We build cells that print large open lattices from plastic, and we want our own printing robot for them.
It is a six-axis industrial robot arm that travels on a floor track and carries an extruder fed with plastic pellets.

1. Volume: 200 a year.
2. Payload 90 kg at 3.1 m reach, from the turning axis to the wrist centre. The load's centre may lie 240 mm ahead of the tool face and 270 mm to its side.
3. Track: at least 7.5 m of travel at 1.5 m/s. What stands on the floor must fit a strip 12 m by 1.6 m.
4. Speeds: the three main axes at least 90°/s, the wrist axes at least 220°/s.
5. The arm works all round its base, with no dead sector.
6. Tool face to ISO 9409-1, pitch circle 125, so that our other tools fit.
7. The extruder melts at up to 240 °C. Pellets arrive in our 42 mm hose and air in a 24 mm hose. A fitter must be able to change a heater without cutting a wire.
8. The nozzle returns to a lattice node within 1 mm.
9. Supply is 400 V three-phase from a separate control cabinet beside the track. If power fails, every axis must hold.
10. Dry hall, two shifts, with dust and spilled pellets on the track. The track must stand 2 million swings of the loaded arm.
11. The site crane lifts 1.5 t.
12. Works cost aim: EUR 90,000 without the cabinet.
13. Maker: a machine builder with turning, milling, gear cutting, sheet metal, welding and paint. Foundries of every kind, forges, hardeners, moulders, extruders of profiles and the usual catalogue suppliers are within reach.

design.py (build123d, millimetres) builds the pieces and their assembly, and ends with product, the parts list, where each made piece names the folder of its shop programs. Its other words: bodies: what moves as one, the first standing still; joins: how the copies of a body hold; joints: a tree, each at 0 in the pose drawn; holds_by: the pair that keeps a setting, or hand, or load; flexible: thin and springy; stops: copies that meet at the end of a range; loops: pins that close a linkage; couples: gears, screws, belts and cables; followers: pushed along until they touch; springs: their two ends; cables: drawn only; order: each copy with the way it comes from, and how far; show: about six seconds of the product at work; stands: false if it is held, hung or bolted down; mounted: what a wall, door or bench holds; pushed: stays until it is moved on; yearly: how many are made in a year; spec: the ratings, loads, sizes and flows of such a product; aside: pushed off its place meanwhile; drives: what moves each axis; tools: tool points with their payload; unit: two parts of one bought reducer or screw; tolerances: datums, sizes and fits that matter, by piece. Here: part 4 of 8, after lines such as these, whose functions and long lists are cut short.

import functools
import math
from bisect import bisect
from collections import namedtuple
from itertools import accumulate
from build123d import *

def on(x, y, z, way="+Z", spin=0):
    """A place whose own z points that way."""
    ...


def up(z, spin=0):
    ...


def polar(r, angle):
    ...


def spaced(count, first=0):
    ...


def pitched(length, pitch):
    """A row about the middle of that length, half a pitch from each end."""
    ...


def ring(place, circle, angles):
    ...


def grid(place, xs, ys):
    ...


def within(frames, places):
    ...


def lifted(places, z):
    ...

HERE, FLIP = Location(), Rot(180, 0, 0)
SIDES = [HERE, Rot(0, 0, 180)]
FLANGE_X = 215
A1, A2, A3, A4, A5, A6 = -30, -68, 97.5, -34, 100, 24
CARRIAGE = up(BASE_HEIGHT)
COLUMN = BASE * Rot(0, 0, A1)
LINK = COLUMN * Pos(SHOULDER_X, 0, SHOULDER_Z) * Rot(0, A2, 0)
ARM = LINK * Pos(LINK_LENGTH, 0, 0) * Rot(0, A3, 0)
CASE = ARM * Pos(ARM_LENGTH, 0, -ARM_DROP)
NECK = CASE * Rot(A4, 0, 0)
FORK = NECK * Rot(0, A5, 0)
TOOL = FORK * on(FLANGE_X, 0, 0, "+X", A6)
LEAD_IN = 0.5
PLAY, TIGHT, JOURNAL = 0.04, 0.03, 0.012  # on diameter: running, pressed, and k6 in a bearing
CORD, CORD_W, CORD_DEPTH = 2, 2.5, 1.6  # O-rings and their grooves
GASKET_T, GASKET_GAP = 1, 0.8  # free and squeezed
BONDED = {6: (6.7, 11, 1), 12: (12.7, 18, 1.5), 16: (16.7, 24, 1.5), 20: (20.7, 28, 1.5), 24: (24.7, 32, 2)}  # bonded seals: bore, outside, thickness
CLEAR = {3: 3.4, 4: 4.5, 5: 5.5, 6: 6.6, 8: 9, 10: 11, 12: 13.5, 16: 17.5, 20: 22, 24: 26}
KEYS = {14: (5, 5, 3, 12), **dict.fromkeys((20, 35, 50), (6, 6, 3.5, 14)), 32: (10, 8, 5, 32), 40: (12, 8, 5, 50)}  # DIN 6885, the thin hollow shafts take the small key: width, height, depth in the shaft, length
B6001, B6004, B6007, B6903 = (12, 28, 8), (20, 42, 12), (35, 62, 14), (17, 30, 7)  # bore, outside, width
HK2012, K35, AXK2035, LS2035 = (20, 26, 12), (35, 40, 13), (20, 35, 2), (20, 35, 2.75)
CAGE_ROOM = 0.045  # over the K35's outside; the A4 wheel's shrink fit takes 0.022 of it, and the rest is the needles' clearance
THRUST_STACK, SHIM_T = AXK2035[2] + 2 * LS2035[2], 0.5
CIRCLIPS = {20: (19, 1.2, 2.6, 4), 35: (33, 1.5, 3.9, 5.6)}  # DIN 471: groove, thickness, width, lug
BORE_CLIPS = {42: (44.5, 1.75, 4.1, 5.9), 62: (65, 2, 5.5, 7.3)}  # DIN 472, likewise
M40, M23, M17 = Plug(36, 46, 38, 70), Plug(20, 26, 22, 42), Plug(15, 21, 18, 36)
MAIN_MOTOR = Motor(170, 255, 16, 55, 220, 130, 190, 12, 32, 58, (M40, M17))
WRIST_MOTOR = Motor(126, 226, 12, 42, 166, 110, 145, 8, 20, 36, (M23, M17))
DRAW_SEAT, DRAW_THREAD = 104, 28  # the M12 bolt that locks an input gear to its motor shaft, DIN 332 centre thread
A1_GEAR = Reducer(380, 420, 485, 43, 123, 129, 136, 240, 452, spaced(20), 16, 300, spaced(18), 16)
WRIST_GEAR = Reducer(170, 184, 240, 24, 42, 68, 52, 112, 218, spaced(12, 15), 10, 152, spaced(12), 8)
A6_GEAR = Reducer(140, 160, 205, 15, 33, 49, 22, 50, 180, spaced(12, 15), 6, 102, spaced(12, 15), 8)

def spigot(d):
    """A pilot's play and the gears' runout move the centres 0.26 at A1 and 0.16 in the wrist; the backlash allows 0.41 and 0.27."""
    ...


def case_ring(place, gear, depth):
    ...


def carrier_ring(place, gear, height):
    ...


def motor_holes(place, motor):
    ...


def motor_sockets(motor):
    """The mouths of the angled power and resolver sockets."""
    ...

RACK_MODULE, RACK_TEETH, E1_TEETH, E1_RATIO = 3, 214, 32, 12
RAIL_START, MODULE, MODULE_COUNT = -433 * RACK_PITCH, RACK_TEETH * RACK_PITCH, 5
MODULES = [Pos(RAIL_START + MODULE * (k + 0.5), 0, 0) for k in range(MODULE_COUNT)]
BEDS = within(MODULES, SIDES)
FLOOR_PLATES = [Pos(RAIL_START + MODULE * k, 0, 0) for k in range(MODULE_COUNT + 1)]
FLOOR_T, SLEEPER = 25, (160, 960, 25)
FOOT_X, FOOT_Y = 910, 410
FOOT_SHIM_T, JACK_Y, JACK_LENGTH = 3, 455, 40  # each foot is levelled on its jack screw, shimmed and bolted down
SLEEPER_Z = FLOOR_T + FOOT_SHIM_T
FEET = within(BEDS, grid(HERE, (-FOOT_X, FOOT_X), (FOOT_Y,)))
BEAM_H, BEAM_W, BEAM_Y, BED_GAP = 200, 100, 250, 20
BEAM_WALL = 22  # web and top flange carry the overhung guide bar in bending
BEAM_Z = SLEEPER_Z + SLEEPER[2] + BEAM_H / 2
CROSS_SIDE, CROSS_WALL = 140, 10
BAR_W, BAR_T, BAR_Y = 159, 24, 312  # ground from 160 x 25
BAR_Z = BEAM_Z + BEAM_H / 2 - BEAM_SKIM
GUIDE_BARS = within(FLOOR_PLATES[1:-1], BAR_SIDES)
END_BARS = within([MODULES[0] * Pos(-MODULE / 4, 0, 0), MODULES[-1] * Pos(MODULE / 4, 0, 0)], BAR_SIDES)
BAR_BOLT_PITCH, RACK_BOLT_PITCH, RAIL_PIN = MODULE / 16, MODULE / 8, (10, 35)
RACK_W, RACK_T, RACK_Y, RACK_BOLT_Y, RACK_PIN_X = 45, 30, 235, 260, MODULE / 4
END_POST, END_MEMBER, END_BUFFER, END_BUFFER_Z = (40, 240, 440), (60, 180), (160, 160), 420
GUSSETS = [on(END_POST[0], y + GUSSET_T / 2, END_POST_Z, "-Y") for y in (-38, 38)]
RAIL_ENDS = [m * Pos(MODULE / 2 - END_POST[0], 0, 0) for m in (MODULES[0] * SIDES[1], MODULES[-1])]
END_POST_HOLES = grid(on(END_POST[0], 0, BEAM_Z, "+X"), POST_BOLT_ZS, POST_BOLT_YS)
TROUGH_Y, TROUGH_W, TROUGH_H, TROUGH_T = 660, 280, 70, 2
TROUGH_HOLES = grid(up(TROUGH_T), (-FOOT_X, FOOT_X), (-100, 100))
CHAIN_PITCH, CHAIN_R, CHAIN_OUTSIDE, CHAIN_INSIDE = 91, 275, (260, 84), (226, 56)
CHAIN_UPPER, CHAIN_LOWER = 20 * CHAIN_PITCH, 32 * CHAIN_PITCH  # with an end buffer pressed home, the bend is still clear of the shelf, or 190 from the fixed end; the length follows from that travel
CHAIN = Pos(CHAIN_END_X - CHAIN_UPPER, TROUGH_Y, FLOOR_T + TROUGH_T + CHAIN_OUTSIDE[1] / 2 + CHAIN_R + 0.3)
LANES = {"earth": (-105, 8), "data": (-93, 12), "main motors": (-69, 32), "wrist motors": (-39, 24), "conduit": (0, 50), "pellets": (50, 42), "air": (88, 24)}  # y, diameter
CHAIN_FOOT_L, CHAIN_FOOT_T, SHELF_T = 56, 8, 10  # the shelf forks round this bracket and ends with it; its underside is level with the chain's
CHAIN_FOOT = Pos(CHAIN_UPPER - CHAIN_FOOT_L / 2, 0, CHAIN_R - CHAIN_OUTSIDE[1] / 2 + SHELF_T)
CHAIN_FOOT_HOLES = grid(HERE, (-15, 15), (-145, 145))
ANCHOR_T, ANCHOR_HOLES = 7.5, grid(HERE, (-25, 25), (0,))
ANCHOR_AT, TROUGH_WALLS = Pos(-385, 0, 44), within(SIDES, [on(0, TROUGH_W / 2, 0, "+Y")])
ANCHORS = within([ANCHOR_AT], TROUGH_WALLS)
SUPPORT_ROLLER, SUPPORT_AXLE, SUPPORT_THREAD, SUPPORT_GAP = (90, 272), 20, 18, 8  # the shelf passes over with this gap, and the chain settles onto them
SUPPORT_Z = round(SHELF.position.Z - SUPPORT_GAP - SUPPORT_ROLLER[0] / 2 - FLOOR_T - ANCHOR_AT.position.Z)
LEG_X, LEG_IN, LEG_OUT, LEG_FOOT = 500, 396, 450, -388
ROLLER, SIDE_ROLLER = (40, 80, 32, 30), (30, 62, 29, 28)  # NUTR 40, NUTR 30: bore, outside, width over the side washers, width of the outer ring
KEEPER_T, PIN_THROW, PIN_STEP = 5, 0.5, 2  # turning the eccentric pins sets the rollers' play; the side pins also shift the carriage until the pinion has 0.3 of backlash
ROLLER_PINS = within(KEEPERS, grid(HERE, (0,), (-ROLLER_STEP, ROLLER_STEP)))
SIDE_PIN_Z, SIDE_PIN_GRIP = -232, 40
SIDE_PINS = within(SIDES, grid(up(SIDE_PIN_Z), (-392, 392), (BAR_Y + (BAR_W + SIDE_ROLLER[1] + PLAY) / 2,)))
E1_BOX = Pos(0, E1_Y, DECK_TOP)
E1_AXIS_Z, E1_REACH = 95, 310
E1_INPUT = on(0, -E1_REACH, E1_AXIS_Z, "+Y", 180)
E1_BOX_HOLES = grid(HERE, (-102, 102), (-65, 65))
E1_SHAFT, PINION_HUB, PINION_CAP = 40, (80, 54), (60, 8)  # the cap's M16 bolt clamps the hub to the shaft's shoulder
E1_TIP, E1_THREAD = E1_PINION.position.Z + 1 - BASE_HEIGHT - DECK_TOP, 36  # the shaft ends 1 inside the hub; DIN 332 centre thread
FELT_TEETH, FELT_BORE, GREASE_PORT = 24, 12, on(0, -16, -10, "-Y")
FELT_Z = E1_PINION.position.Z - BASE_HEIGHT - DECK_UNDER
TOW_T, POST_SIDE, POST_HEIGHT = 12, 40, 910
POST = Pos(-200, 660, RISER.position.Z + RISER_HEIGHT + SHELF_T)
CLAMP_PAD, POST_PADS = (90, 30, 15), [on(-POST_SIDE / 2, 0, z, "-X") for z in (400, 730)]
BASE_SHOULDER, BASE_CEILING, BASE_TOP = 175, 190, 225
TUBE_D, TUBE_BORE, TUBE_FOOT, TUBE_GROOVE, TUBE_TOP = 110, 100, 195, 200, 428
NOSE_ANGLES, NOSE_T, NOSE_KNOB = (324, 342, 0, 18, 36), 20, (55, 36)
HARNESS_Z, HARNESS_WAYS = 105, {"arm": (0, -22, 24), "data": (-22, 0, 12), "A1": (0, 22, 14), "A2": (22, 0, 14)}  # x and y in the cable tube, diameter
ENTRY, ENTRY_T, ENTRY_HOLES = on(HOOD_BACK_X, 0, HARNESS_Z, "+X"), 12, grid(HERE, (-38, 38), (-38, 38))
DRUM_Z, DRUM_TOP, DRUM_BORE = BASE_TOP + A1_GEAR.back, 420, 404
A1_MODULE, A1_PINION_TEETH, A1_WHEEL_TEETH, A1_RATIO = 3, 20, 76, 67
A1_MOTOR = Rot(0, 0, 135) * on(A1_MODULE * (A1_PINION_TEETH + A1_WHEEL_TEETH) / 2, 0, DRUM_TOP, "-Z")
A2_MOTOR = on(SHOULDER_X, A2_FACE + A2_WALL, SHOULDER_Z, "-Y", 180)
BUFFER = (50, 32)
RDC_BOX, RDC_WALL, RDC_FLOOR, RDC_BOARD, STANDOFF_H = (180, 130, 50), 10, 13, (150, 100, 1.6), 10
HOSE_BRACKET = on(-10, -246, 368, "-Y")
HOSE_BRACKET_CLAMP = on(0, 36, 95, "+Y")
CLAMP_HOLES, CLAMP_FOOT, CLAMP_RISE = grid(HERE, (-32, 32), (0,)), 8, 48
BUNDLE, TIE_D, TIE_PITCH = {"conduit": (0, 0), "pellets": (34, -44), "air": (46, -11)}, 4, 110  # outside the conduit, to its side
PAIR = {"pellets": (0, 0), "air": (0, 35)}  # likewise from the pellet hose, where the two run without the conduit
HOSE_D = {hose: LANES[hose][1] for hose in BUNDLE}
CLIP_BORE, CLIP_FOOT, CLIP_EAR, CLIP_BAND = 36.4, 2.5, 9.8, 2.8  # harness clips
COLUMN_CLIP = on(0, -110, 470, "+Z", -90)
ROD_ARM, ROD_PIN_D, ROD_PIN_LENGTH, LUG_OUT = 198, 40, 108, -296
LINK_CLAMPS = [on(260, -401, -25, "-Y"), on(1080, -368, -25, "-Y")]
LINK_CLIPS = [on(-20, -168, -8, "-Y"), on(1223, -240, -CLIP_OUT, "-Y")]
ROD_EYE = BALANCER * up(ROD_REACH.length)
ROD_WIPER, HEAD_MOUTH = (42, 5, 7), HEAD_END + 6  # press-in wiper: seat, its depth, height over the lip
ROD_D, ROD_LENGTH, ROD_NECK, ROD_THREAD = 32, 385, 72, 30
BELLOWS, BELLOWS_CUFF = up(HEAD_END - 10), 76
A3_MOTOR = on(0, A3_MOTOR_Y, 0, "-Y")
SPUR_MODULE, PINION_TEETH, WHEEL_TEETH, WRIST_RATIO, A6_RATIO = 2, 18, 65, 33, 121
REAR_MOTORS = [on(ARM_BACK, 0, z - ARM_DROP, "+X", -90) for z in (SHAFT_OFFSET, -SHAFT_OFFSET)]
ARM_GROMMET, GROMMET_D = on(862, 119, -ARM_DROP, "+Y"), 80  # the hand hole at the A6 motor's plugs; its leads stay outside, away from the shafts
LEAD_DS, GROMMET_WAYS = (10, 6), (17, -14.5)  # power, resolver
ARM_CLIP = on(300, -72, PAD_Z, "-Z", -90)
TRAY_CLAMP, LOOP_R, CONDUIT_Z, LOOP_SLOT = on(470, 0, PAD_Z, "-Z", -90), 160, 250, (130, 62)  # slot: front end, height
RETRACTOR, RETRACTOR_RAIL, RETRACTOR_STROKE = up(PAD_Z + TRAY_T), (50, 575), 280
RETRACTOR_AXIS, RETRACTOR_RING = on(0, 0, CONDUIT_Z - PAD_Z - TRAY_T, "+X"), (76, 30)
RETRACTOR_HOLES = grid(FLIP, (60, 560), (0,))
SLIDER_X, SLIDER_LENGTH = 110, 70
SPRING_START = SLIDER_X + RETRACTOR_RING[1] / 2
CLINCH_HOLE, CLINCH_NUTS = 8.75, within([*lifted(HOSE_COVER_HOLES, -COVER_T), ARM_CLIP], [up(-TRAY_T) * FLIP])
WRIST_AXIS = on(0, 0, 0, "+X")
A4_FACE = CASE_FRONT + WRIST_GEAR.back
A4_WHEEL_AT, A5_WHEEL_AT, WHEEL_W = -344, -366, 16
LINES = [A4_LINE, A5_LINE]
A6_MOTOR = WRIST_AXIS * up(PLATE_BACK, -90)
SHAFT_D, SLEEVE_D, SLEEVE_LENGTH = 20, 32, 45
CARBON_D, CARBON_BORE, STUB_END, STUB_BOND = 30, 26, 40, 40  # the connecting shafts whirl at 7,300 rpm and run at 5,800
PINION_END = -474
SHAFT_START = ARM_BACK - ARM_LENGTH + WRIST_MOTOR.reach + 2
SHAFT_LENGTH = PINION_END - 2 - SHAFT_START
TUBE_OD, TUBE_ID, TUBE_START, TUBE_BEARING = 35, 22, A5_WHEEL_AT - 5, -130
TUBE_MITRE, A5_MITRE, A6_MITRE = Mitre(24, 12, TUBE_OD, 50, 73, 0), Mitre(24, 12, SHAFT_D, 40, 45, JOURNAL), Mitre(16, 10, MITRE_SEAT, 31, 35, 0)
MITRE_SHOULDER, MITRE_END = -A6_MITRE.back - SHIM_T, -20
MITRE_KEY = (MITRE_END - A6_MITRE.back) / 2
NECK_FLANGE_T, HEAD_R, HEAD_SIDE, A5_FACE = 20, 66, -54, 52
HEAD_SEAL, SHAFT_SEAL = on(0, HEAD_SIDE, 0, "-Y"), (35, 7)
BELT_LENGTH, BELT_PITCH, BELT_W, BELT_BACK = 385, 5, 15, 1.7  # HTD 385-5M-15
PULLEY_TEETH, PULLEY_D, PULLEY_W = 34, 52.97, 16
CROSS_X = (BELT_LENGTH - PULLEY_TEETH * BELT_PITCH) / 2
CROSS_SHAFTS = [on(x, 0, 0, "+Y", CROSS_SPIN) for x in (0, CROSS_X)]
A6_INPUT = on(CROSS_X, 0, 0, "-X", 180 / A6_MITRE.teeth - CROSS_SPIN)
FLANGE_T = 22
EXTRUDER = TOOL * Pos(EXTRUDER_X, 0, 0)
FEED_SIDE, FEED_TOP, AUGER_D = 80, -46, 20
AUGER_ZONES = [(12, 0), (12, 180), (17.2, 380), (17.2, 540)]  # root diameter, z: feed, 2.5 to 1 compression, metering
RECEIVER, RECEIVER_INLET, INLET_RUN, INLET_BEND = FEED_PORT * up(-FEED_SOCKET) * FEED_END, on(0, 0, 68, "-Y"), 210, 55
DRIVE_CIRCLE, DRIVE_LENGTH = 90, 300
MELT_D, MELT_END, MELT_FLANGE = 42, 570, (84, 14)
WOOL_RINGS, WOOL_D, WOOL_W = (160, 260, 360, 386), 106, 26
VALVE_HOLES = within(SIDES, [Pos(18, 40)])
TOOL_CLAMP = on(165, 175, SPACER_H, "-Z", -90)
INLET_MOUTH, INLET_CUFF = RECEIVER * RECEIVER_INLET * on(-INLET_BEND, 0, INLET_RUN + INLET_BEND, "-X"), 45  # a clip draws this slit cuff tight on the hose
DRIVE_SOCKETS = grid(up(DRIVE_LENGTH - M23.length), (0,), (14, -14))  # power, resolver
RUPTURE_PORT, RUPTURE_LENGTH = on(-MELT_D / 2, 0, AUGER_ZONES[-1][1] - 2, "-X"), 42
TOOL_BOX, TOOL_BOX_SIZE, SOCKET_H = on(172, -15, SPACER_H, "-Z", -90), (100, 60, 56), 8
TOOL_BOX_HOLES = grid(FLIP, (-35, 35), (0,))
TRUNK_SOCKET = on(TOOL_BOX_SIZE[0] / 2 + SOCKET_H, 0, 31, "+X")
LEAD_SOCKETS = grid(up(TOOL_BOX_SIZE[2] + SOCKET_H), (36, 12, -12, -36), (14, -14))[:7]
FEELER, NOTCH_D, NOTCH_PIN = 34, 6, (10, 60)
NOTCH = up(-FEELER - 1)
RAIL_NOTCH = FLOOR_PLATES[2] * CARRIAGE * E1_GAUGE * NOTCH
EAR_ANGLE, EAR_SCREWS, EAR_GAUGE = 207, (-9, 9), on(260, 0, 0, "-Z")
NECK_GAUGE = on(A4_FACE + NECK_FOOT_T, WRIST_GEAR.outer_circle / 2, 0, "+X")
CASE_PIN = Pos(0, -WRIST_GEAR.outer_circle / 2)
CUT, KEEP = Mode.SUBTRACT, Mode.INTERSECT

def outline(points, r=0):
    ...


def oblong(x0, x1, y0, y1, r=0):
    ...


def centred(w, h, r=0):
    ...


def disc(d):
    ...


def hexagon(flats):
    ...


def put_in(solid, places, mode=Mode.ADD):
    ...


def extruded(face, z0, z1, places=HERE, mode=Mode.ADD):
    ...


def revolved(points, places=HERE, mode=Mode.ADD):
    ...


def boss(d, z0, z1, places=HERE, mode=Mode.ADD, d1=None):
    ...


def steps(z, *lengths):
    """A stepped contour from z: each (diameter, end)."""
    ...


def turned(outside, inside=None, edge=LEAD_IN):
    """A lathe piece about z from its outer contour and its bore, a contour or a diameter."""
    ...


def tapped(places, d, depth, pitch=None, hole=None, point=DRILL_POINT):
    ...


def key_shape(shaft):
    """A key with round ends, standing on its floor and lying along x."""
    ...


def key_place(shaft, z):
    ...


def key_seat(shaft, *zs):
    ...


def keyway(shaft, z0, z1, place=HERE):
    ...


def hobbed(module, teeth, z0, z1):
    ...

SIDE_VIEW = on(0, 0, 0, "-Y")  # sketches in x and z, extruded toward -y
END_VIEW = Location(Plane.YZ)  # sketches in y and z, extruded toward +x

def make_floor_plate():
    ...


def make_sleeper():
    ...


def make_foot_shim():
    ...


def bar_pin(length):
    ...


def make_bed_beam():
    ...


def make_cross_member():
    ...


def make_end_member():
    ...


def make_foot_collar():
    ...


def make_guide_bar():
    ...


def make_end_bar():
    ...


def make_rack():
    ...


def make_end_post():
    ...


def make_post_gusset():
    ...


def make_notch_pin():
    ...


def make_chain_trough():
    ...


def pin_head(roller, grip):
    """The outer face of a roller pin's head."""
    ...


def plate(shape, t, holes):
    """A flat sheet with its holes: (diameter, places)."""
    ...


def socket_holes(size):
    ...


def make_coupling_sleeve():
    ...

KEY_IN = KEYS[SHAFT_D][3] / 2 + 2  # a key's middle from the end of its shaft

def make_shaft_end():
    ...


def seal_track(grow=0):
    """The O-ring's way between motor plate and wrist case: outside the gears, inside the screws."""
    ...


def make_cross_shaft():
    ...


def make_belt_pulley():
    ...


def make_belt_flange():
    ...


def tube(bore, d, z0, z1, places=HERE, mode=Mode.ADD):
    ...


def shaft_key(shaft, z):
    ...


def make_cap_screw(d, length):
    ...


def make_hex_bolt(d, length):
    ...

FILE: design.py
def make_energy_chain():
    (w, h), (inner_w, inner_h) = CHAIN_OUTSIDE, CHAIN_INSIDE
    runs, bend = ((CHAIN_UPPER, CHAIN_R), (CHAIN_LOWER, -CHAIN_R)), round(math.pi * CHAIN_R / CHAIN_PITCH)

    def stations(shift):
        return [*(Pos(x + shift * CHAIN_PITCH, z) for length, z in runs for x in range(0, length - CHAIN_PITCH // 2 - round(shift * CHAIN_PITCH), CHAIN_PITCH)),
                *(Rot(0, 0, 180 * (k + shift) / bend) * Pos(0, CHAIN_R) for k in range(0 if shift else 1, bend))]
    with BuildSketch() as band:
        Circle(CHAIN_R + h / 2)
        Circle(CHAIN_R - h / 2, mode=CUT)
        split(bisect_by=Plane.YZ, keep=Keep.BOTTOM)
        add([oblong(0, length, z - h / 2, z + h / 2) for length, z in runs])
        add([pin * disc(24) for pin in stations(0)], mode=CUT)
    with BuildPart() as chain:
        extruded(oblong(-CHAIN_FOOT_L / 2, CHAIN_FOOT_L / 2, inner_w / 2, w / 2 + 28, 6), 0, CHAIN_FOOT_T, within([CHAIN_FOOT], SIDES))
        boss(CLEAR[8], 0, CHAIN_FOOT_T, within([CHAIN_FOOT], CHAIN_FOOT_HOLES), CUT)
        extruded(centred(inner_w, inner_h + 10) - [Pos(y, 0) * disc(d) for y, d in LANES.values()], -20, 0, [Pos(length, 0, z) * END_VIEW for length, z in runs])
        extruded(band.face(), 0, (w - inner_w) / 2, along(SIDE_VIEW, (-w / 2, inner_w / 2)))
        extruded(centred(32, 5), -inner_w / 2, inner_w / 2, within([SIDE_VIEW], within(stations(0.5)[::2], grid(HERE, (0,), (-inner_h / 2 - 2.5, inner_h / 2 + 2.5)))))
    return chain.part


def make_chain_anchor():
    with BuildPart() as anchor:
        plate(centred(110, 70, 10), ANCHOR_T, [(8, ANCHOR_HOLES)])
    return anchor.part


def make_support_axle():
    end, shoulder = TROUGH_W / 2, SUPPORT_ROLLER[1] / 2 - 20.2
    with BuildPart() as axle:
        turned(steps(-end, (SUPPORT_AXLE, -shoulder), (SUPPORT_AXLE + 4, shoulder), (SUPPORT_AXLE, end)))
        tapped([up(end), FLIP * up(end)], 8, SUPPORT_THREAD)
    return axle.part


def make_support_roller():
    d, end, bore = SUPPORT_ROLLER[0], SUPPORT_ROLLER[1] / 2, SUPPORT_AXLE + 0.1
    with BuildPart() as roller:
        turned(steps(-end, (d, end)), steps(-end, (bore, 20 - end), (d - 14, end - 20), (bore, end)))
    return roller.part


def make_cable_entry():
    with BuildPart() as entry:
        plate(centred(92, 92, 8), ENTRY_T, [(CLEAR[4], ENTRY_HOLES), *((d, [Pos(-x, -y)]) for x, y, d in HARNESS_WAYS.values())])
    return entry.part


def make_set_screw():
    with BuildPart() as screw:
        revolved([(0, -6), (4, -6), (6, -5), (6, 0), (0, 0)])
        extruded(hexagon(3), -2.5, 0, mode=CUT)
    return screw.part


def make_ring(bore, d, width):
    """A washer, bush or seal."""
    with BuildPart() as part:
        tube(bore, d, 0, width)
    return part.part


def make_dowel(d, length):
    with BuildPart() as pin:
        boss(d, 0, length)
        chamfer(pin.edges().filter_by(GeomType.CIRCLE), LEAD_IN)
    return pin.part


def make_diamond_pin(size):
    """Its round shank is pressed in below z = 0; its head is relieved along x."""
    d = size.d - size.play
    with BuildPart() as pin:
        revolved([(0, 0), (d, 0), (d, size.head - 2 * LEAD_IN), (d - 2 * LEAD_IN, size.head), (0, size.head)])
        land = math.sqrt(d ** 2 - size.land ** 2) / 2
        half = [(size.land / 2, -land), (0.4 * d, 0), (size.land / 2, land), (0, d)]
        extruded(outline(half + [(-x, -y) for x, y in half]), 0, size.head, mode=KEEP)
        revolved([(0, -size.shank), (size.d - 2 * LEAD_IN, -size.shank), (size.d, LEAD_IN - size.shank), (size.d, 0), (0, 0)])
    return pin.part


def make_key(shaft):
    with BuildPart() as key:
        add(key_shape(shaft))
    return key.part


def make_lock_nut():
    with BuildPart() as nut:
        extruded(hexagon(13), 0, 6.8)
        boss(12.2, 6.8, 9.2, d1=10.4)
        boss(8, 0, 9.2, mode=CUT)
    return nut.part


def make_circlip(shaft):
    root, t, width, lug = CIRCLIPS[shaft]
    with BuildPart() as clip:
        with BuildSketch():
            with Locations((0.2 * width, 0)):
                Circle(root / 2 + 0.8 * width)
            add(oblong(-root / 2 - lug + 1, 0, -lug - 2, lug + 2, 1))
            Circle(root / 2, mode=CUT)
            add([oblong(-root, 0, -2, 2), *(place * disc(2) for place in ring(HERE, root + lug, (180 - 400 / shaft, 180 + 400 / shaft)))], mode=CUT)
        extrude(amount=t)
    return clip.part


def make_clinch_nut():
    with BuildPart() as nut:
        revolved([(6, -0.9), *steps(-0.9, (CLINCH_HOLE, 0), (11, 4)), (6, 4)])
    return nut.part


def make_o_ring(bore):
    with BuildPart() as seal:
        Torus((bore + CORD) / 2, CORD / 2)
    return seal.part


def make_plate_seal():
    track = seal_track().outer_wire()
    with BuildPart() as seal:
        with BuildSketch(Plane(track @ 0, (0, 0, 1), track % 0)):
            Circle(CORD / 2)
        sweep(path=track)
    return seal.part


def make_end_cap():
    with BuildPart() as cap:
        boss(A6_GEAR.pilot + 0.3, 0, 4)
        boss(A6_GEAR.pilot - 4, 0, 2.5, mode=CUT)
    return cap.part


def make_grommet():
    with BuildPart() as grommet:
        revolved([(0, -10), *steps(-10, (GROMMET_D + 1.5, 0), (GROMMET_D + 12, 3)), (0, 3)])
        for d, y in zip(LEAD_DS, GROMMET_WAYS):
            boss(d, -10, 3, Pos(0, y), CUT)
    return grommet.part


def make_harness_clip(bore):
    out, rise = bore / 2 + CLIP_EAR, bore / 2 + CLIP_BAND
    with BuildPart() as clip:
        extruded(oblong(-7.5, 7.5, -8, out + 4), 0, CLIP_FOOT)
        tube(bore, 2 * rise - 0.4, -7.5, 7.5, on(0, out, rise, "+X"))
        boss(CLEAR[6], 0, CLIP_FOOT, mode=CUT)
    return clip.part


def raceway(size, gap=0):
    """The inner ring's outside with its groove; balls and cage are one with the outer ring."""
    bore, d, width = size
    land, groove = (bore + share * (d - bore) + 2 * gap for share in (0.32, 0.2))
    return steps(0, (land, 0.3 * width + gap), (groove, 0.7 * width - gap), (land, width))


def make_inner_ring(size):
    with BuildPart() as inner:
        revolved([(size[0], 0), *raceway(size), (size[0], size[2])])
    return inner.part


def make_outer_ring(size):
    with BuildPart() as outer:
        revolved([(size[1], 0), *raceway(size, 0.05), (size[1], size[2])])
    return outer.part


def make_bore_clip(bore):
    root, t, width, lug = BORE_CLIPS[bore]
    with BuildPart() as clip:
        with BuildSketch():
            Circle(root / 2)
            with Locations((-0.2 * width, 0)):
                Circle(root / 2 - 0.8 * width, mode=CUT)
            add(oblong(1.5 - root / 2, lug - bore / 2, -lug - 1, lug + 1, 1))
            add([oblong(-root, 0, -2, 2), *(place * disc(2.5) for place in grid(HERE, ((lug - bore) / 2,), (-4.5, 4.5)))], mode=CUT)
        extrude(amount=t)
    return clip.part


def make_tube_plug():
    with BuildPart() as plug:
        extruded(centred(POST_SIDE, POST_SIDE, 3), 0, 4)
        extruded(centred(POST_SIDE - 8, POST_SIDE - 8, 3), -14, 0)
    return plug.part


def make_belt():
    """Its back, which lies on the pulleys' tips; its teeth are left out."""
    with BuildPart() as belt:
        with BuildSketch():
            SlotCenterToCenter(CROSS_X, PULLEY_D + 2 * BELT_BACK)
            SlotCenterToCenter(CROSS_X, PULLEY_D, mode=CUT)
        extrude(amount=BELT_W)
    return belt.part


def make_shaft_seal(bore, d, width):
    with BuildPart() as seal:
        revolved([(d, 0), (d, width), (d - 3, width), (d - 3, 2), (bore + 5, 2), (bore + 4, width - 1), (bore, width - 2), (bore + 2, 0)])
    return seal.part


def make_buffer(d, height, stud):
    with BuildPart() as buffer:
        boss(d, 0, height)
        fillet(buffer.edges().sort_by(Axis.Z)[-1], d / 10)
        boss(stud, -1.4 * stud, 0)
    return buffer.part


def make_oil_plug():
    with BuildPart() as plug:
        revolved([(0, -11), *steps(-11, (16, 0), (21, 4)), (0, 4)])
        extruded(hexagon(8), -3, 4, mode=CUT)
    return plug.part


def make_taper_plug():
    with BuildPart() as plug:
        boss(16, -10, 0)  # the thread tapers 1:16
        extruded(hexagon(8), -5, 0, mode=CUT)
    return plug.part


def make_gauge_cartridge():
    with BuildPart() as cartridge:
        revolved([(0, -FEELER), *steps(2 - FEELER, (3, 6 - FEELER), (6, -10), (8, 0), (16, 16)), (0, 16)])
        extruded(hexagon(17), 0, 5)
    return cartridge.part


def make_track_roller(size):
    bore, d, width, tread = size
    with BuildPart() as roller:
        revolved([(bore, 0), *steps(0, (bore + 14, (width - tread) / 2), (d, (width + tread) / 2), (bore + 14, width)), (bore, width)])
    return roller.part

def make_motor_case(motor):
    half, inside = motor.side / 2, motor.notch * 2.6
    with BuildPart() as case:
        extruded(centred(motor.side, motor.side), -motor.length, 0)
        boss(motor.corner, -motor.length, 0, mode=KEEP)
        extruded(oblong(motor.notch, half + 10, motor.notch, half + 10, 6), -motor.length, -motor.flange, [Rot(0, 0, a) for a in spaced(4)], CUT)
        boss(spigot(motor.pilot), 0, 3.5)
        boss(0.45 * motor.side, -motor.length - 3, -motor.length)
        boss(0.26 * motor.side, -motor.length - 14, -motor.length)
        for share in (0.2, 0.55, 0.8):  # seams between end shields, stator and brake housing
            extruded(centred(motor.side + 2, motor.side + 2) - centred(motor.side - 2, motor.side - 2), 0, 1, up(-round(share * motor.length)), CUT)
        for mouth, plug in zip(motor_sockets(motor), motor.plugs):
            boss(plug.nut, -42, 0, mouth)
            boss(min(plug.body, 26), -plug.nut / 2 - 7, 0, mouth * on(0, 0, -28, "+X"))
            boss(plug.nose, -10, 0, mouth, CUT)
        boss(inside, 12 - motor.length, -22, mode=CUT)
        boss(motor.shaft + 0.1, 6 - motor.length, 4, mode=CUT)
        boss(CLEAR[motor.screw], -1, motor.flange, motor_holes(HERE, motor), CUT)
    return case.part


def make_motor_stator(motor):
    return make_ring(motor.notch * 1.5 + 1, motor.notch * 2.6, motor.length - 110)


def make_motor_brake(motor):
    return make_ring(motor.shaft + 1, motor.notch * 2.6, 40)


def make_resolver(motor):
    return make_ring(motor.shaft + 0.6, motor.shaft + 32, 22)


def make_motor_rotor(motor):
    with BuildPart() as rotor:
        back = 7 - motor.length
        revolved([(0, back), *steps(back, (motor.shaft, back + 72.1), (motor.shaft + 8, back + 85), (motor.notch * 1.5, -32), (motor.shaft + 8, -22.1), (motor.shaft, motor.reach)), (0, motor.reach)])
        shaft_key(motor.shaft, motor.reach - KEYS[motor.shaft][3] / 2 - 2)
        if motor == MAIN_MOTOR:
            boss(12, motor.reach - DRAW_THREAD, motor.reach, mode=CUT)
    return rotor.part


def reducer_layers(gear):
    """Where the front plate ends, the second disc, the crank wheels and the rear plate begin."""
    return [-round(gear.length * share) for share in (0.34, 0.52, 0.7, 0.82)]


def crank_places(gear):
    return ring(HERE, (gear.bore + gear.carrier - 24) / 2, spaced(3))


def pillar_places(gear):
    return ring(HERE, 0.76 * gear.carrier, spaced(3, 60))


def make_reducer_case(gear, notched=False, pinned=False):
    front, _, _, rear = reducer_layers(gear)
    with BuildPart() as case:
        revolved([*steps(-gear.length, (spigot(gear.body), -gear.back), (gear.flange, -gear.front), (spigot(gear.body), -4)),
                  *steps(-4, (gear.carrier + 0.1, front - 0.05), (gear.carrier - 12, rear + 0.05), (gear.carrier + 0.1, -gear.length))])
        boss(CLEAR[gear.outer_screw], 0, gear.back - gear.front, case_ring(HERE, gear, gear.back), CUT)
        if pinned:
            boss(NOTCH_PIN[0] + 0.1, -gear.back, -gear.front, CASE_PIN, CUT)
        if notched:
            extruded(oblong(gear.flange / 2 - 20, gear.flange, -17, 17, 6), -gear.front - 38, -gear.front, [Rot(0, 0, a + 9) for a in gear.outer_angles], CUT)
    return case.part


def make_reducer_carrier(gear):
    front, _, _, rear = reducer_layers(gear)
    with BuildPart() as carrier:
        revolved([(gear.bore, front), *steps(front, (gear.carrier, 0), (spigot(gear.pilot), 5)), (gear.bore, 5)])
        tube(gear.bore, gear.carrier, -gear.length, rear)
        boss(0.1 * gear.carrier, rear, front, pillar_places(gear))
        boss(0.1 * gear.carrier, rear - 4, front + 4, crank_places(gear), CUT)
        boss(gear.inner_screw, front, 0, carrier_ring(HERE, gear, 0), CUT)
    return carrier.part


def make_reducer_cap(gear, hole=0):
    with BuildPart() as cap:
        rim, cup = spigot(gear.body), gear.bore + 8
        revolved([(rim, 0), (rim, -1.8), (cup + 10, -1.8), (cup + 4, -4.8), (hole, -4.8), (hole, -3.2), (cup, -3.2), (cup, -0.3), (gear.carrier + 1, -0.3), (gear.carrier + 1, 0)], up(-gear.length))
        boss(0.14 * gear.carrier, -5, 0, ring(up(-gear.length), 0.8 * gear.carrier, spaced(6)), CUT)  # oil ways
    return cap.part


def make_reducer_disc(gear):
    front, second, _, _ = reducer_layers(gear)
    with BuildPart() as part:
        boss(gear.carrier - 15, second + 0.5, front - 0.5, Pos(1.4, 0))
        boss(gear.bore + 2, second, front, mode=CUT)
        boss(0.1 * gear.carrier + 5, second, front, pillar_places(gear), CUT)
        boss(0.1 * gear.carrier, second, front, crank_places(gear), CUT)
    return part.part


def disc_places(place, gear):
    front, second, _, _ = reducer_layers(gear)
    return [place, place * up(second - front, 120)]


def make_reducer_crank(gear):
    front, _, wheel, rear = reducer_layers(gear)
    with BuildPart() as crank:
        boss(0.1 * gear.carrier, rear - 4, front + 4)
        boss((gear.carrier - 24 - gear.bore) / 2 + 1, rear + 1, wheel - 1)
    return crank.part


def make_a1_input():
    with BuildPart() as wheel:
        z0, z1 = BASE_TOP - DRUM_TOP + 28, BASE_TOP - DRUM_TOP + MAIN_MOTOR.reach
        rear, journal = reducer_layers(A1_GEAR)[-1], A1_GEAR.bore - 0.1
        revolved([(TUBE_D + 6, z0), *steps(z0, (A1_MODULE * (A1_WHEEL_TEETH + 2), z1), (journal + 14, -A1_GEAR.length - 0.1), (journal, rear + 0.1), (journal + 8, rear + 0.9), (journal, -10)), (TUBE_D + 6, -10)])
        hobbed(A1_MODULE, A1_WHEEL_TEETH, z0, z1)
    return wheel.part


def make_input_gear(length):
    """Keyed and bolted to a main motor's shaft, it reaches to the crank wheels; its teeth are smaller than the seal's land behind them."""
    with BuildPart() as shaft:
        turned([*steps(6, (50, 70), (36, length - 60), (50, length - 18)), (48, length - 15), (48, length)], steps(6, (MAIN_MOTOR.shaft, MAIN_MOTOR.reach), (CLEAR[12], DRAW_SEAT), (21, length)))
        keyway(MAIN_MOTOR.shaft, 6, MAIN_MOTOR.reach)
    return shaft.part


def make_a4_input():
    back = A4_FACE - WRIST_GEAR.length
    with BuildPart() as sleeve:
        revolved([(TUBE_OD + 3, A4_WHEEL_AT - 2), *steps(A4_WHEEL_AT - 2, (50, A4_WHEEL_AT + WHEEL_W), (58, back - 0.1), (WRIST_GEAR.bore - 0.1, A4_FACE + 5.1), (58, A4_FACE + 9)), (TUBE_OD + 3, A4_FACE + 9)])
        boss(K35[1] + CAGE_ROOM, 0, K35[2], up(A4_WHEEL_AT - 2), CUT)
        shaft_key(50, A4_WHEEL_AT + WHEEL_W / 2)
    return sleeve.part


def keyed_input(gear, mitre, near, far):
    """An input shaft that ends in a keyed seat for a mitre gear; near and far: the reducer's faces from the apex."""
    with BuildPart() as shaft:
        end = MITRE_END + A6_MITRE.back - mitre.back
        revolved([(0, -far - 3), *steps(-far - 3, (gear.bore + 6, -far - 0.1), (gear.bore - 0.1, 0.1 - near), (gear.bore + 6, -mitre.back - SHIM_T), (mitre.bore + JOURNAL, end)), (0, end)])
        key_seat(mitre.bore, MITRE_KEY + A6_MITRE.back - mitre.back)
        if mitre == A6_MITRE:
            boss(5, end - 12, end, mode=CUT)
    return shaft.part


def make_a5_input():
    return keyed_input(WRIST_GEAR, A5_MITRE, A5_FACE - 5, A5_FACE + WRIST_GEAR.length)


def make_a6_input():
    face = FLANGE_X - FLANGE_T - CROSS_X
    return keyed_input(A6_GEAR, A6_MITRE, face - A6_GEAR.length, face + 5)


def make_rail_gearbox():
    with BuildPart() as box:
        extruded(centred(232, 170, 12), 0, 16)
        extruded(centred(164, 170, 20), 16, 178)
        boss(spigot(MAIN_MOTOR.pilot), -22, 0)
        boss(140, 0, E1_REACH - 80, E1_INPUT)
        extruded(centred(MAIN_MOTOR.side, MAIN_MOTOR.side, 14), 0, 22, E1_INPUT)
        boss(MAIN_MOTOR.pilot, 0, 5, E1_INPUT, CUT)
        boss(50.1, 0, E1_REACH - 50, E1_INPUT, CUT)
        boss(MAIN_MOTOR.screw, -22, 0, motor_holes(E1_INPUT, MAIN_MOTOR), CUT)
        revolved([(0, -22), *steps(-22, (50.1, 30), (118, 72), (50.1, 159.1)), (0, 159.1)], mode=CUT)
        boss(CLEAR[12], 0, 16, E1_BOX_HOLES, CUT)
    return box.part


def make_rail_output():
    shoulder = E1_TIP - 1 + PINION_HUB[1]
    with BuildPart() as shaft:
        turned(steps(E1_TIP, (E1_SHAFT, shoulder), (50, 30.1), (116, 70), (50, 159)))
        shaft_key(E1_SHAFT, (E1_TIP + shoulder) / 2)
        boss(16, E1_TIP, E1_TIP + E1_THREAD, mode=CUT)
    return shaft.part


def make_felt_wheel():
    with BuildPart() as wheel:
        tube(FELT_BORE + 0.2, RACK_MODULE * (FELT_TEETH + 2), 0, RACK_T)
        hobbed(RACK_MODULE, FELT_TEETH, 0, RACK_T)
    return wheel.part


def grease_port():
    """A push-in socket for a 6 mm tube."""
    boss(12, -16, 0, GREASE_PORT)
    boss(6, -8, 0, GREASE_PORT, CUT)
    boss(3, -16, 0, GREASE_PORT, CUT)


def make_felt_axle():
    middle = FELT_Z + RACK_T / 2
    with BuildPart() as axle:
        turned(steps(FELT_Z - 4, (24, FELT_Z - 0.2), (FELT_BORE, FELT_Z + RACK_T + 0.2), (24, -18), (8, 12)))
        extruded(hexagon(22), -18, 0)
        grease_port()
        boss(4, middle - 3, -7, mode=CUT)
        boss(3, -FELT_BORE, FELT_BORE, on(0, 0, middle, "+X"), CUT)
    return axle.part


def make_grease_elbow():
    with BuildPart() as elbow:
        turned(steps(-18, (13, 0), (10, 7)))
        extruded(hexagon(14), -3, 0)
        grease_port()
        boss(4, -13, 7, mode=CUT)
    return elbow.part


def make_lubricator():
    with BuildPart() as cartridge:
        revolved([(4, -7), *steps(-7, (10, 0), (14, 32)), (52, 48), (52, 120), (44, 126), (0, 126), (0, 30), (4, 30)])
        extruded(hexagon(17), 0, 10)
        boss(4, 0, 10, mode=CUT)
    return cartridge.part


def make_grease_nipple():
    with BuildPart() as nipple:
        boss(6, -5, 0)
        extruded(centred(9, 9, 1), 0, 13)
        revolved([(0, 4), (4.8, 4), (4.8, 8), (6.5, 9.5), (6.5, 11), (4.5, 13), (0, 13)], on(0, 0, 8.5, "+X"))  # DIN 71412 head
    return nipple.part


def make_motor_plug(size):
    with BuildPart() as plug:
        revolved([(0, -10), *steps(-10, (size.nose, 0), (size.nut, round(0.4 * size.length)), (size.body, size.length)), (0, size.length)])
    return plug.part


def make_socket(size):
    w, h = size
    with BuildPart() as socket:
        extruded(centred(w, h, 4), 0, 4)
        extruded(centred(w, h - 22, 4), 4, 28)
        extruded(centred(w - 10, h - 28, 3), -14, 0)
        extruded(centred(w - 8, h - 30, 2), 14, 28, mode=CUT)
        boss(CLEAR[4], 0, 4, socket_holes(size), CUT)
    return socket.part


def make_gland():
    with BuildPart() as gland:
        extruded(hexagon(24), 0, 16)
        revolved([(0, -8), (20, -8), (20, 0), (22, 16), (16, 24), (0, 24)])
        boss(13, -8, 24, mode=CUT)
    return gland.part


def make_standoff():
    with BuildPart() as post:
        extruded(hexagon(5.5), 0, STANDOFF_H)
        boss(3, -6, 0)
        boss(3, 3, STANDOFF_H, mode=CUT)
    return post.part


def make_hose_clamp():
    with BuildPart() as clamp:
        extruded(centred(84, 32, 6), 0, CLAMP_FOOT)
        extruded(centred(36, 28, 4), CLAMP_FOOT, CLAMP_RISE - 20)
        boss(68, -18, 18, on(0, 0, CLAMP_RISE, "+X"))
        boss(HOSE_D["conduit"], -18, 18, on(0, 0, CLAMP_RISE, "+X"), CUT)
        boss(CLEAR[8], 0, CLAMP_FOOT, CLAMP_HOLES, CUT)
    return clamp.part


def make_twin_clamp():
    ways = {hose: on(0, side, CLAMP_RISE + out, "+X") for hose, (out, side) in PAIR.items()}
    with BuildPart() as clamp:
        extruded(centred(84, 32, 6), 0, CLAMP_FOOT)
        extruded(centred(36, 28, 4), CLAMP_FOOT, CLAMP_RISE - 20)
        for wall, mode in ((7, Mode.ADD), (0, CUT)):
            for hose, place in ways.items():
                boss(HOSE_D[hose] + 2 * wall, -18, 18, place, mode)
        boss(CLEAR[8], 0, CLAMP_FOOT, CLAMP_HOLES, CUT)
    return clamp.part


def retractor_section(play=0):
    return outline([(s * (w + play), z) for s in (1, -1) for w, z in [(10, 0), (10, 10 - play), (15, 10 - play), (15, 18 + play)][::s]])


def make_retractor():
    """A T-rail with a stop at each end of the stroke, and the ring through which the conduit leaves."""
    (start, end), (d, width) = RETRACTOR_RAIL, RETRACTOR_RING
    front = SLIDER_X + SLIDER_LENGTH / 2 + RETRACTOR_STROKE
    with BuildPart() as rail:
        extruded(retractor_section(), start, end, END_VIEW)
        for x0, x1 in ((start, SLIDER_X - SLIDER_LENGTH / 2), (front, front + 20), (end - width, end)):
            extruded(oblong(x0, x1, -15, 15), 0, 34)
        boss(d, end - width, end, RETRACTOR_AXIS)
        revolved([(0, -width), (54, -width), (54, -12), (64, 0), (0, 0)], RETRACTOR_AXIS * up(end), CUT)
        boss(8, -16, 0, RETRACTOR_HOLES, CUT)
    return rail.part


def make_retractor_slider():
    d, width = RETRACTOR_RING
    with BuildPart() as slider:
        extruded(centred(SLIDER_LENGTH, 44, 4), 3, 26)
        extruded(centred(width, 30), 26, 36)
        boss(d, -width / 2, width / 2, RETRACTOR_AXIS)
        boss(HOSE_D["conduit"], -width / 2, width / 2, RETRACTOR_AXIS, CUT)
        extruded(retractor_section(0.1), -SLIDER_LENGTH, SLIDER_LENGTH, END_VIEW, CUT)
    return slider.part


def make_hose_clip(bore):
    with BuildPart() as clip:
        tube(bore, bore + 1.6, 0, 9)
        boss(8, -10, 10, on(0, bore / 2 + 4.2, 4.5, "+X"))
        extruded(hexagon(6), 10, 15, on(0, bore / 2 + 4.2, 4.5, "+X"))
    return clip.part


def make_fill_coupling():
    with BuildPart() as coupling:
        extruded(hexagon(17), 1, 8)
        revolved([(0, -8), *steps(-8, (10, 10), (20, 28)), (16, 30), (0, 30)])
    return coupling.part


def make_accumulator():
    with BuildPart() as flask:
        with BuildSketch(Plane.XZ):
            with Locations((0, 100)):
                Ellipse(65, 84)
                Rectangle(36, 184)
                Ellipse(57, 72, mode=CUT)
            Rectangle(36, 14, align=(Align.CENTER, Align.MIN))
            Rectangle(20, 28)
            Rectangle(8, 70, mode=CUT)
            split(bisect_by=Plane.YZ)
        revolve(axis=Axis.Z)
    return flask.part


def make_pressure_gauge():
    with BuildPart() as gauge:
        revolved([(0, -12), *steps(-12, (16, 0), (24, 12), (66, 42)), (58, 42), (58, 39), (0, 39)])
        extruded(outline([(-6, -2), (24, 0), (-6, 2)]), 39, 40, Rot(0, 0, 50))
    return gauge.part


def make_rod_wiper():
    seat_d, width, lip = ROD_WIPER
    with BuildPart() as wiper:
        revolved([*steps(0, (seat_d + 0.2, width)), (ROD_D + 5, width), (ROD_D + 1, lip), (ROD_D - 0.6, lip), (ROD_D + 1, width - 1), (ROD_D + 1, 0)])
    return wiper.part


def make_bellows():
    folds = [(86 - 16 * (k % 2), 16 + 7 * k) for k in range(10)]
    with BuildPart() as boot:
        revolved([(70, 0), (BELLOWS_CUFF, 0), (BELLOWS_CUFF, 12), *folds, (40, 84), (ROD_D + 1, 84), (ROD_D + 1, 81), *[(d - 6, z) for d, z in folds[::-1]], (70, 13)])
    return boot.part


def make_rod_eye():
    with BuildPart() as eye:
        boss(84, -20, 20, SIDE_VIEW)
        boss(40, -ROD_NECK, -30, d1=38)
        boss(ROD_PIN_D, -20, 20, SIDE_VIEW, CUT)
        boss(24, -ROD_NECK, ROD_THREAD + 2 - ROD_NECK, mode=CUT)
    return eye.part


def plug_socket(plug, height, mouths):
    boss(plug.nut, -height, 0, mouths)
    boss(plug.nose, -10, 0, mouths, CUT)


def make_tool_box():
    length, width, height = TOOL_BOX_SIZE
    with BuildPart() as box:
        extruded(centred(length, width, 5), 0, height)
        plug_socket(M40, SOCKET_H, TRUNK_SOCKET)
        plug_socket(M17, SOCKET_H, LEAD_SOCKETS)
        boss(5, -10, 0, TOOL_BOX_HOLES, CUT)
    return box.part


def make_rupture_plug():
    """The disc closes its tip; the hood turns the melt down along the barrel."""
    with BuildPart() as plug:
        extruded(hexagon(14), 2, 10)
        revolved([(0, -10), *steps(-10, (10, 10), (18, 30), (8, RUPTURE_LENGTH)), (0, RUPTURE_LENGTH)])
        boss(5, -9.5, 24, mode=CUT)
        boss(6, 0, 10, on(0, 0, 20, "+X"), CUT)
    return plug.part


def make_extruder_drive():
    with BuildPart() as drive:
        extruded(centred(FEED_SIDE, FEED_SIDE, 6), 0, 8)
        revolved([(0, -4), *steps(-4, (50 - PLAY, 8), (48, 18), (72, 92), (60, 100), (78, 110)), (0, 110)])
        extruded(centred(62, 62, 11), 110, 235)
        for mouth, plug in zip(DRIVE_SOCKETS, (M23, M17)):
            plug_socket(plug, 24, mouth)
        revolved([(0, -4), *steps(-4, (30.1, 30), (60, 84)), (0, 84)], mode=CUT)
        boss(CLEAR[5], 0, 8, ring(HERE, DRIVE_CIRCLE, spaced(4, 45)), CUT)
    return drive.part


def make_extruder_output():
    with BuildPart() as shaft:
        revolved([(0, -3), *steps(-3, (30, 30.1), (59, 83.9)), (0, 83.9)])
        extruded(centred(12, 12), -3, 25, mode=CUT)
    return shaft.part


def make_auger():
    """One right-hand flight, with a lead of one diameter and a land 2.5 wide."""
    r, end = AUGER_D / 2 - 0.1, AUGER_ZONES[-1][1]
    land = [Vector(*polar(r, a)) for a in (67.5, 90, 112.5)]
    section = Face(Wire([Edge.make_three_point_arc(*land), *Wire.make_polygon([land[2], polar(5, 120), polar(5, 60), land[0]], close=False).edges()]))
    with BuildPart() as auger:
        revolved([(0, FEED_TOP + 4), *steps(FEED_TOP + 4, (AUGER_D - 0.3, -6)), (AUGER_ZONES[0][0], -2), *AUGER_ZONES[1:-1], (AUGER_ZONES[-1][0], end + 2), (0, end + 8)])
        put_in(Solid.extrude_linear_with_rotation(section, (0, 0, 0), (0, 0, AUGER_D), 360), [up(z) for z in range(0, end, AUGER_D)])
        extruded(centred(12, 12), FEED_TOP - 25, FEED_TOP + 4)
    return auger.part


def make_band_heater(d, width):
    with BuildPart() as heater:
        tube(d, d + 8, 0, width)
        extruded(oblong(-d, 0, -1.5, 1.5), 0, width, mode=CUT)
    return heater.part


def make_wool_ring():
    with BuildPart() as wool:
        tube(MELT_D - 1.5, WOOL_D, 0, WOOL_W)
        fillet(wool.edges().filter_by(GeomType.CIRCLE).group_by(SortBy.RADIUS)[-1], 8)
    return wool.part


def make_pellet_receiver():
    """A venturi in the pellet bin blows the pellets up the hose; its air leaves by the filter behind the six windows."""
    def inlet(d, start, mode):
        boss(d, start, INLET_RUN, RECEIVER_INLET, mode)
        put_in(Solid.revolve(up(INLET_RUN) * disc(d), 90, Axis((-INLET_BEND, 0, INLET_RUN), (0, -1, 0))), RECEIVER_INLET, mode)
    with BuildPart() as receiver:
        revolved([(0, -40), (46, -40), (56, 8), (104, 42), (104, 92), (124, 96), (124, 146), (130, 146), (130, 152), (40, 160), (0, 160)])
        inlet(44, 40, Mode.ADD)
        revolved([(0, -40), (32, -40), (32, 0), (28, 0), (100, 44), (100, 98), (120, 98), (120, 146), (104, 146), (40, 157), (0, 157)], mode=CUT)
        inlet(38, 30, CUT)
        tube(HOSE_D["pellets"], INLET_CUFF, 0, 30, RECEIVER.inverse() * INLET_MOUTH)
        extruded(oblong(0, INLET_CUFF, -1, 1), 6, 30, RECEIVER.inverse() * INLET_MOUTH, CUT)
        extruded(centred(38, 44, 4), 45, 70, [Rot(0, 0, a) * on(0, 0, 122, "+X") for a in spaced(6)], CUT)
    return receiver.part


def make_air_valve():
    with BuildPart() as valve:
        extruded(centred(56, 100, 5), 0, CLAMP_FOOT)
        extruded(centred(56, 56, 5), CLAMP_FOOT, 72)
        boss(14, 28, 46, [on(0, 0, 40, way) for way in ("+X", "+Y")])
        hose = HOSE_D["air"]
        revolved([(0, 46), *steps(46, (17, 52), (hose + 8, 74)), (hose, 74), (hose, 54), (0, 54)], on(0, 0, 40, "+Y"))  # the hose tail, with the sleeve that grips the hose
        boss(CLEAR[8], 0, CLAMP_FOOT, VALVE_HOLES, CUT)
    return valve.part


# ---- Places in the product

CROSS_MEMBERS = within(MODULES, [on(s * (MODULE / 2 - END_POST[0] - CROSS_SIDE / 2), -BEAM_Y, BEAM_Z, "+Y") for s in (-1, 0, 1)])
TROUGHS = within(MODULES, [Pos(0, TROUGH_Y, FLOOR_T)])
E1_MOTOR, E1_SPIN = CARRIAGE * E1_BOX * E1_INPUT, Rot(0, 0, 180 / E1_TEETH)
ROLLER_AXES, SIDE_AXES = (within(within([CARRIAGE], pins), [Pos(-PIN_THROW, 0, 0)]) for pins in (ROLLER_PINS, SIDE_PINS))
NIPPLES = [axis * pin_head(roller, grip) * Rot(0, 0, turn) for axes, roller, grip, turns in ((ROLLER_AXES, ROLLER, LEG_OUT - LEG_IN, (180, 180, 0, 0) * 2), (SIDE_AXES, SIDE_ROLLER, SIDE_PIN_GRIP, (-90,) * 4))
           for axis, turn in zip(axes, turns)]  # each points out from under the carriage
SUNK, SQUEEZED = up(-CORD_DEPTH / 2), up((GASKET_GAP - GASKET_T) / 2)  # an O-ring below its face, a gasket on its face
EYE = on(0, 0, 0, "-Y", 90)
PISTON = ROD_EYE * up(-ROD_NECK - ROD_LENGTH - BONDED[24][2] - ROD_THREAD)
INPUT, CORE = CASE * WRIST_AXIS, NECK * WRIST_AXIS
DRIVE_LINES = [INPUT * line * Rot(0, 0, -A4 * WHEEL_TEETH / PINION_TEETH) for line in LINES]
COUPLINGS = (SHAFT_START - 1, PINION_END - 1)
SHAFT_ENDS = [up(SHAFT_START), up(SHAFT_START + SHAFT_LENGTH) * FLIP]
LINE_KEYS = (SHAFT_START + KEY_IN, SHAFT_START + SHAFT_LENGTH - KEY_IN, PINION_END + KEY_IN)
WRIST_MOTORS = [*within([ARM], REAR_MOTORS), CASE * A6_MOTOR]
RETURN_SPRING = ARM * RETRACTOR * RETRACTOR_AXIS * up(SPRING_START)
EXTRUDER_DRIVE = EXTRUDER * on(0, 0, FEED_TOP, "-Z")
A6_MITRES = [CORE, *within([FORK], [*CROSS_SHAFTS, A6_INPUT])]
MAIN_MOTORS = [E1_MOTOR, COLUMN * A1_MOTOR, COLUMN * A2_MOTOR, ARM * A3_MOTOR]
INPUT_MOTORS = [E1_MOTOR, *MAIN_MOTORS[2:]]
LONG_A1_ANGLES = [*NOSE_ANGLES, *(EAR_ANGLE + a for a in EAR_SCREWS)]
CHAIN_ANCHORS = within([TROUGHS[MODULE_COUNT // 2]], ANCHORS)
STANDS = within(TROUGHS[MODULE_COUNT // 2:-1], [ANCHOR_AT])
SUPPORTS = within(STANDS, [on(0, 0, SUPPORT_Z, "+Y")])
CLAMPS = {"carriage": within([CARRIAGE * POST], lifted(POST_PADS, CLAMP_PAD[2])), "column": [COLUMN * HOSE_BRACKET * HOSE_BRACKET_CLAMP], "link arm": within([LINK], LINK_CLAMPS),
          "forearm": [ARM * TRAY_CLAMP], "flange": [TOOL * TOOL_CLAMP]}
CLIPS = {"column": [COLUMN * COLUMN_CLIP], "link arm": within([LINK], LINK_CLIPS), "forearm": [ARM * ARM_CLIP]}
TIES = {"carriage": [CLAMPS["carriage"][0] * Pos(TIE_PITCH * k, 0, CLAMP_RISE) for k in (1, 2)], "column": [CLAMPS["column"][0] * Pos(-TIE_PITCH * k, 0, CLAMP_RISE) for k in (2, 1)],
        "link arm": [CLAMPS["link arm"][0] * Pos(25 + TIE_PITCH * k, 0, CLAMP_RISE + 5 - 6 * k) for k in range(1, 7)]}


def along(frame, zs):
    return [frame * up(z) for z in zs]


def keys(frame, shaft, zs):
    return [frame * key_place(shaft, z) for z in zs]


def copies(piece, places):
    return [place * piece for place in places]


if __name__ == "__main__":
    earth_lug = make_ring(8.4, 18, 2)
    main_motor = make_motor_case(MAIN_MOTOR)
    main_stator = make_motor_stator(MAIN_MOTOR)
    main_brake = make_motor_brake(MAIN_MOTOR)
    main_resolver = make_resolver(MAIN_MOTOR)
    main_rotor = make_motor_rotor(MAIN_MOTOR)
    wrist_motor = make_motor_case(WRIST_MOTOR)
    wrist_stator = make_motor_stator(WRIST_MOTOR)
    wrist_brake = make_motor_brake(WRIST_MOTOR)
    wrist_resolver = make_resolver(WRIST_MOTOR)
    wrist_rotor = make_motor_rotor(WRIST_MOTOR)
    main_motor_screw = make_cap_screw(12, 30)
    long_motor_screw = make_cap_screw(12, 35)  # where the thread is in aluminium
    axis_buffer = make_buffer(*BUFFER, 8)
    wrist_case_seal = make_o_ring(WRIST_GEAR.body)
    shaft_seal = make_shaft_seal(SHAFT_D - 0.2, *SHAFT_SEAL)
    wrist_reducer_carrier = make_reducer_carrier(WRIST_GEAR)

    wrist_reducer_disc = make_reducer_disc(WRIST_GEAR)
    wrist_reducer_crank = make_reducer_crank(WRIST_GEAR)
    connecting_shaft = make_ring(CARBON_BORE, CARBON_D, SHAFT_LENGTH - 2 * STUB_END)
    shaft_end = make_shaft_end()
    coupling_sleeve = make_coupling_sleeve()
    set_screw = make_set_screw()
    cross_shaft = make_cross_shaft()
    belt_pulley = make_belt_pulley()
    belt_flange = make_belt_flange()
    shaft_circlip = make_circlip(SHAFT_D)
    shaft_key_piece = make_key(SHAFT_D)
    bearing_outer = make_outer_ring(B6004)
    bearing_inner = make_inner_ring(B6004)
    small_bearing_inner = make_inner_ring(B6001)
    hose_clamp = make_hose_clamp()
    clamp_screw = make_cap_screw(8, 20)
    harness_clip = make_harness_clip(CLIP_BORE)
    clip_screw = make_cap_screw(6, 12)
    oil_plug = make_oil_plug()
    taper_plug = make_taper_plug()
    gauge_cartridge = make_gauge_cartridge()
    assembly = Compound(children=[
        *copies(make_floor_plate(), FLOOR_PLATES),  # Floor plate
        *copies(make_sleeper(), within(BEDS, [Pos(FOOT_X, 0, SLEEPER_Z)])),  # Sleeper
        *copies(make_bed_beam(), within(BEDS, [on(0, BEAM_Y, BEAM_Z, "+Y")])),  # Bed beam
        *copies(make_cross_member(), CROSS_MEMBERS[1:-1]),  # Cross member
        *copies(make_end_member(), within(RAIL_ENDS, [on(-END_MEMBER[0] / 2, -BEAM_Y, BEAM_Z, "+Y")])),  # End member
        *copies(make_foot_collar(), within(BEDS, grid(up(BEAM_Z - BEAM_H / 2 + BEAM_WALL), (-FOOT_X, FOOT_X), (FOOT_Y,)))),  # Foot collar
        *copies(make_foot_shim(), lifted(FEET, FLOOR_T)),  # Foot shim
        *copies(make_hex_bolt(16, JACK_LENGTH), within(FEET, [Pos(0, JACK_Y - FOOT_Y, FLOOR_T + JACK_LENGTH)])),  # Jack screw
        *copies(make_hex_bolt(20, 50), lifted(FEET, SLEEPER_Z + SLEEPER[2])),  # Foot bolt
        *copies(make_guide_bar(), GUIDE_BARS),  # Guide bar
        *copies(make_end_bar(), END_BARS),  # End bar
        *copies(make_hex_bolt(12, 40), within(BEDS, grid(up(BAR_Z + BAR_T), pitched(MODULE, BAR_BOLT_PITCH), (BAR_Y,)))),  # Bar bolt
        *copies(make_dowel(*RAIL_PIN), lifted(within(GUIDE_BARS, [bar_pin(MODULE)]) + within(END_BARS, [bar_pin(MODULE / 2)]), -12)),  # Bar pin
        MODULES[MODULE_COUNT // 2] * Pos(-RACK_PIN_X, RACK_BOLT_Y, BAR_Z + 8) * make_dowel(*RAIL_PIN),  # Rack pin-1
        *copies(make_notch_pin(), [RAIL_NOTCH, CASE * NECK_GAUGE * NOTCH]),  # Notch pin
        *copies(make_rack(), within(MODULES, [Pos(0, RACK_Y, BAR_Z + BAR_T)])),  # Rack
        *copies(make_hex_bolt(12, 50), within(MODULES, grid(up(BAR_Z + BAR_T + RACK_T), pitched(MODULE, RACK_BOLT_PITCH), (RACK_BOLT_Y,)))),  # Rack bolt
        *copies(make_end_post(), RAIL_ENDS),  # End post
        *copies(make_post_gusset(), within(RAIL_ENDS, GUSSETS)),  # Post gusset
        *copies(make_hex_bolt(24, 90), within(RAIL_ENDS, END_POST_HOLES)),  # Post bolt
        *copies(make_buffer(*END_BUFFER, 16), within(RAIL_ENDS, [on(0, 0, END_BUFFER_Z, "-X")])),  # End buffer
        *copies(make_chain_trough(), TROUGHS),  # Chain trough
        *copies(make_cap_screw(8, 12), within(TROUGHS, TROUGH_HOLES)),  # Trough screw
        CHAIN * make_energy_chain(),  # Energy chain-1
        *copies(make_chain_anchor(), lifted(CHAIN_ANCHORS, -TROUGH_T - ANCHOR_T)),  # Chain anchor
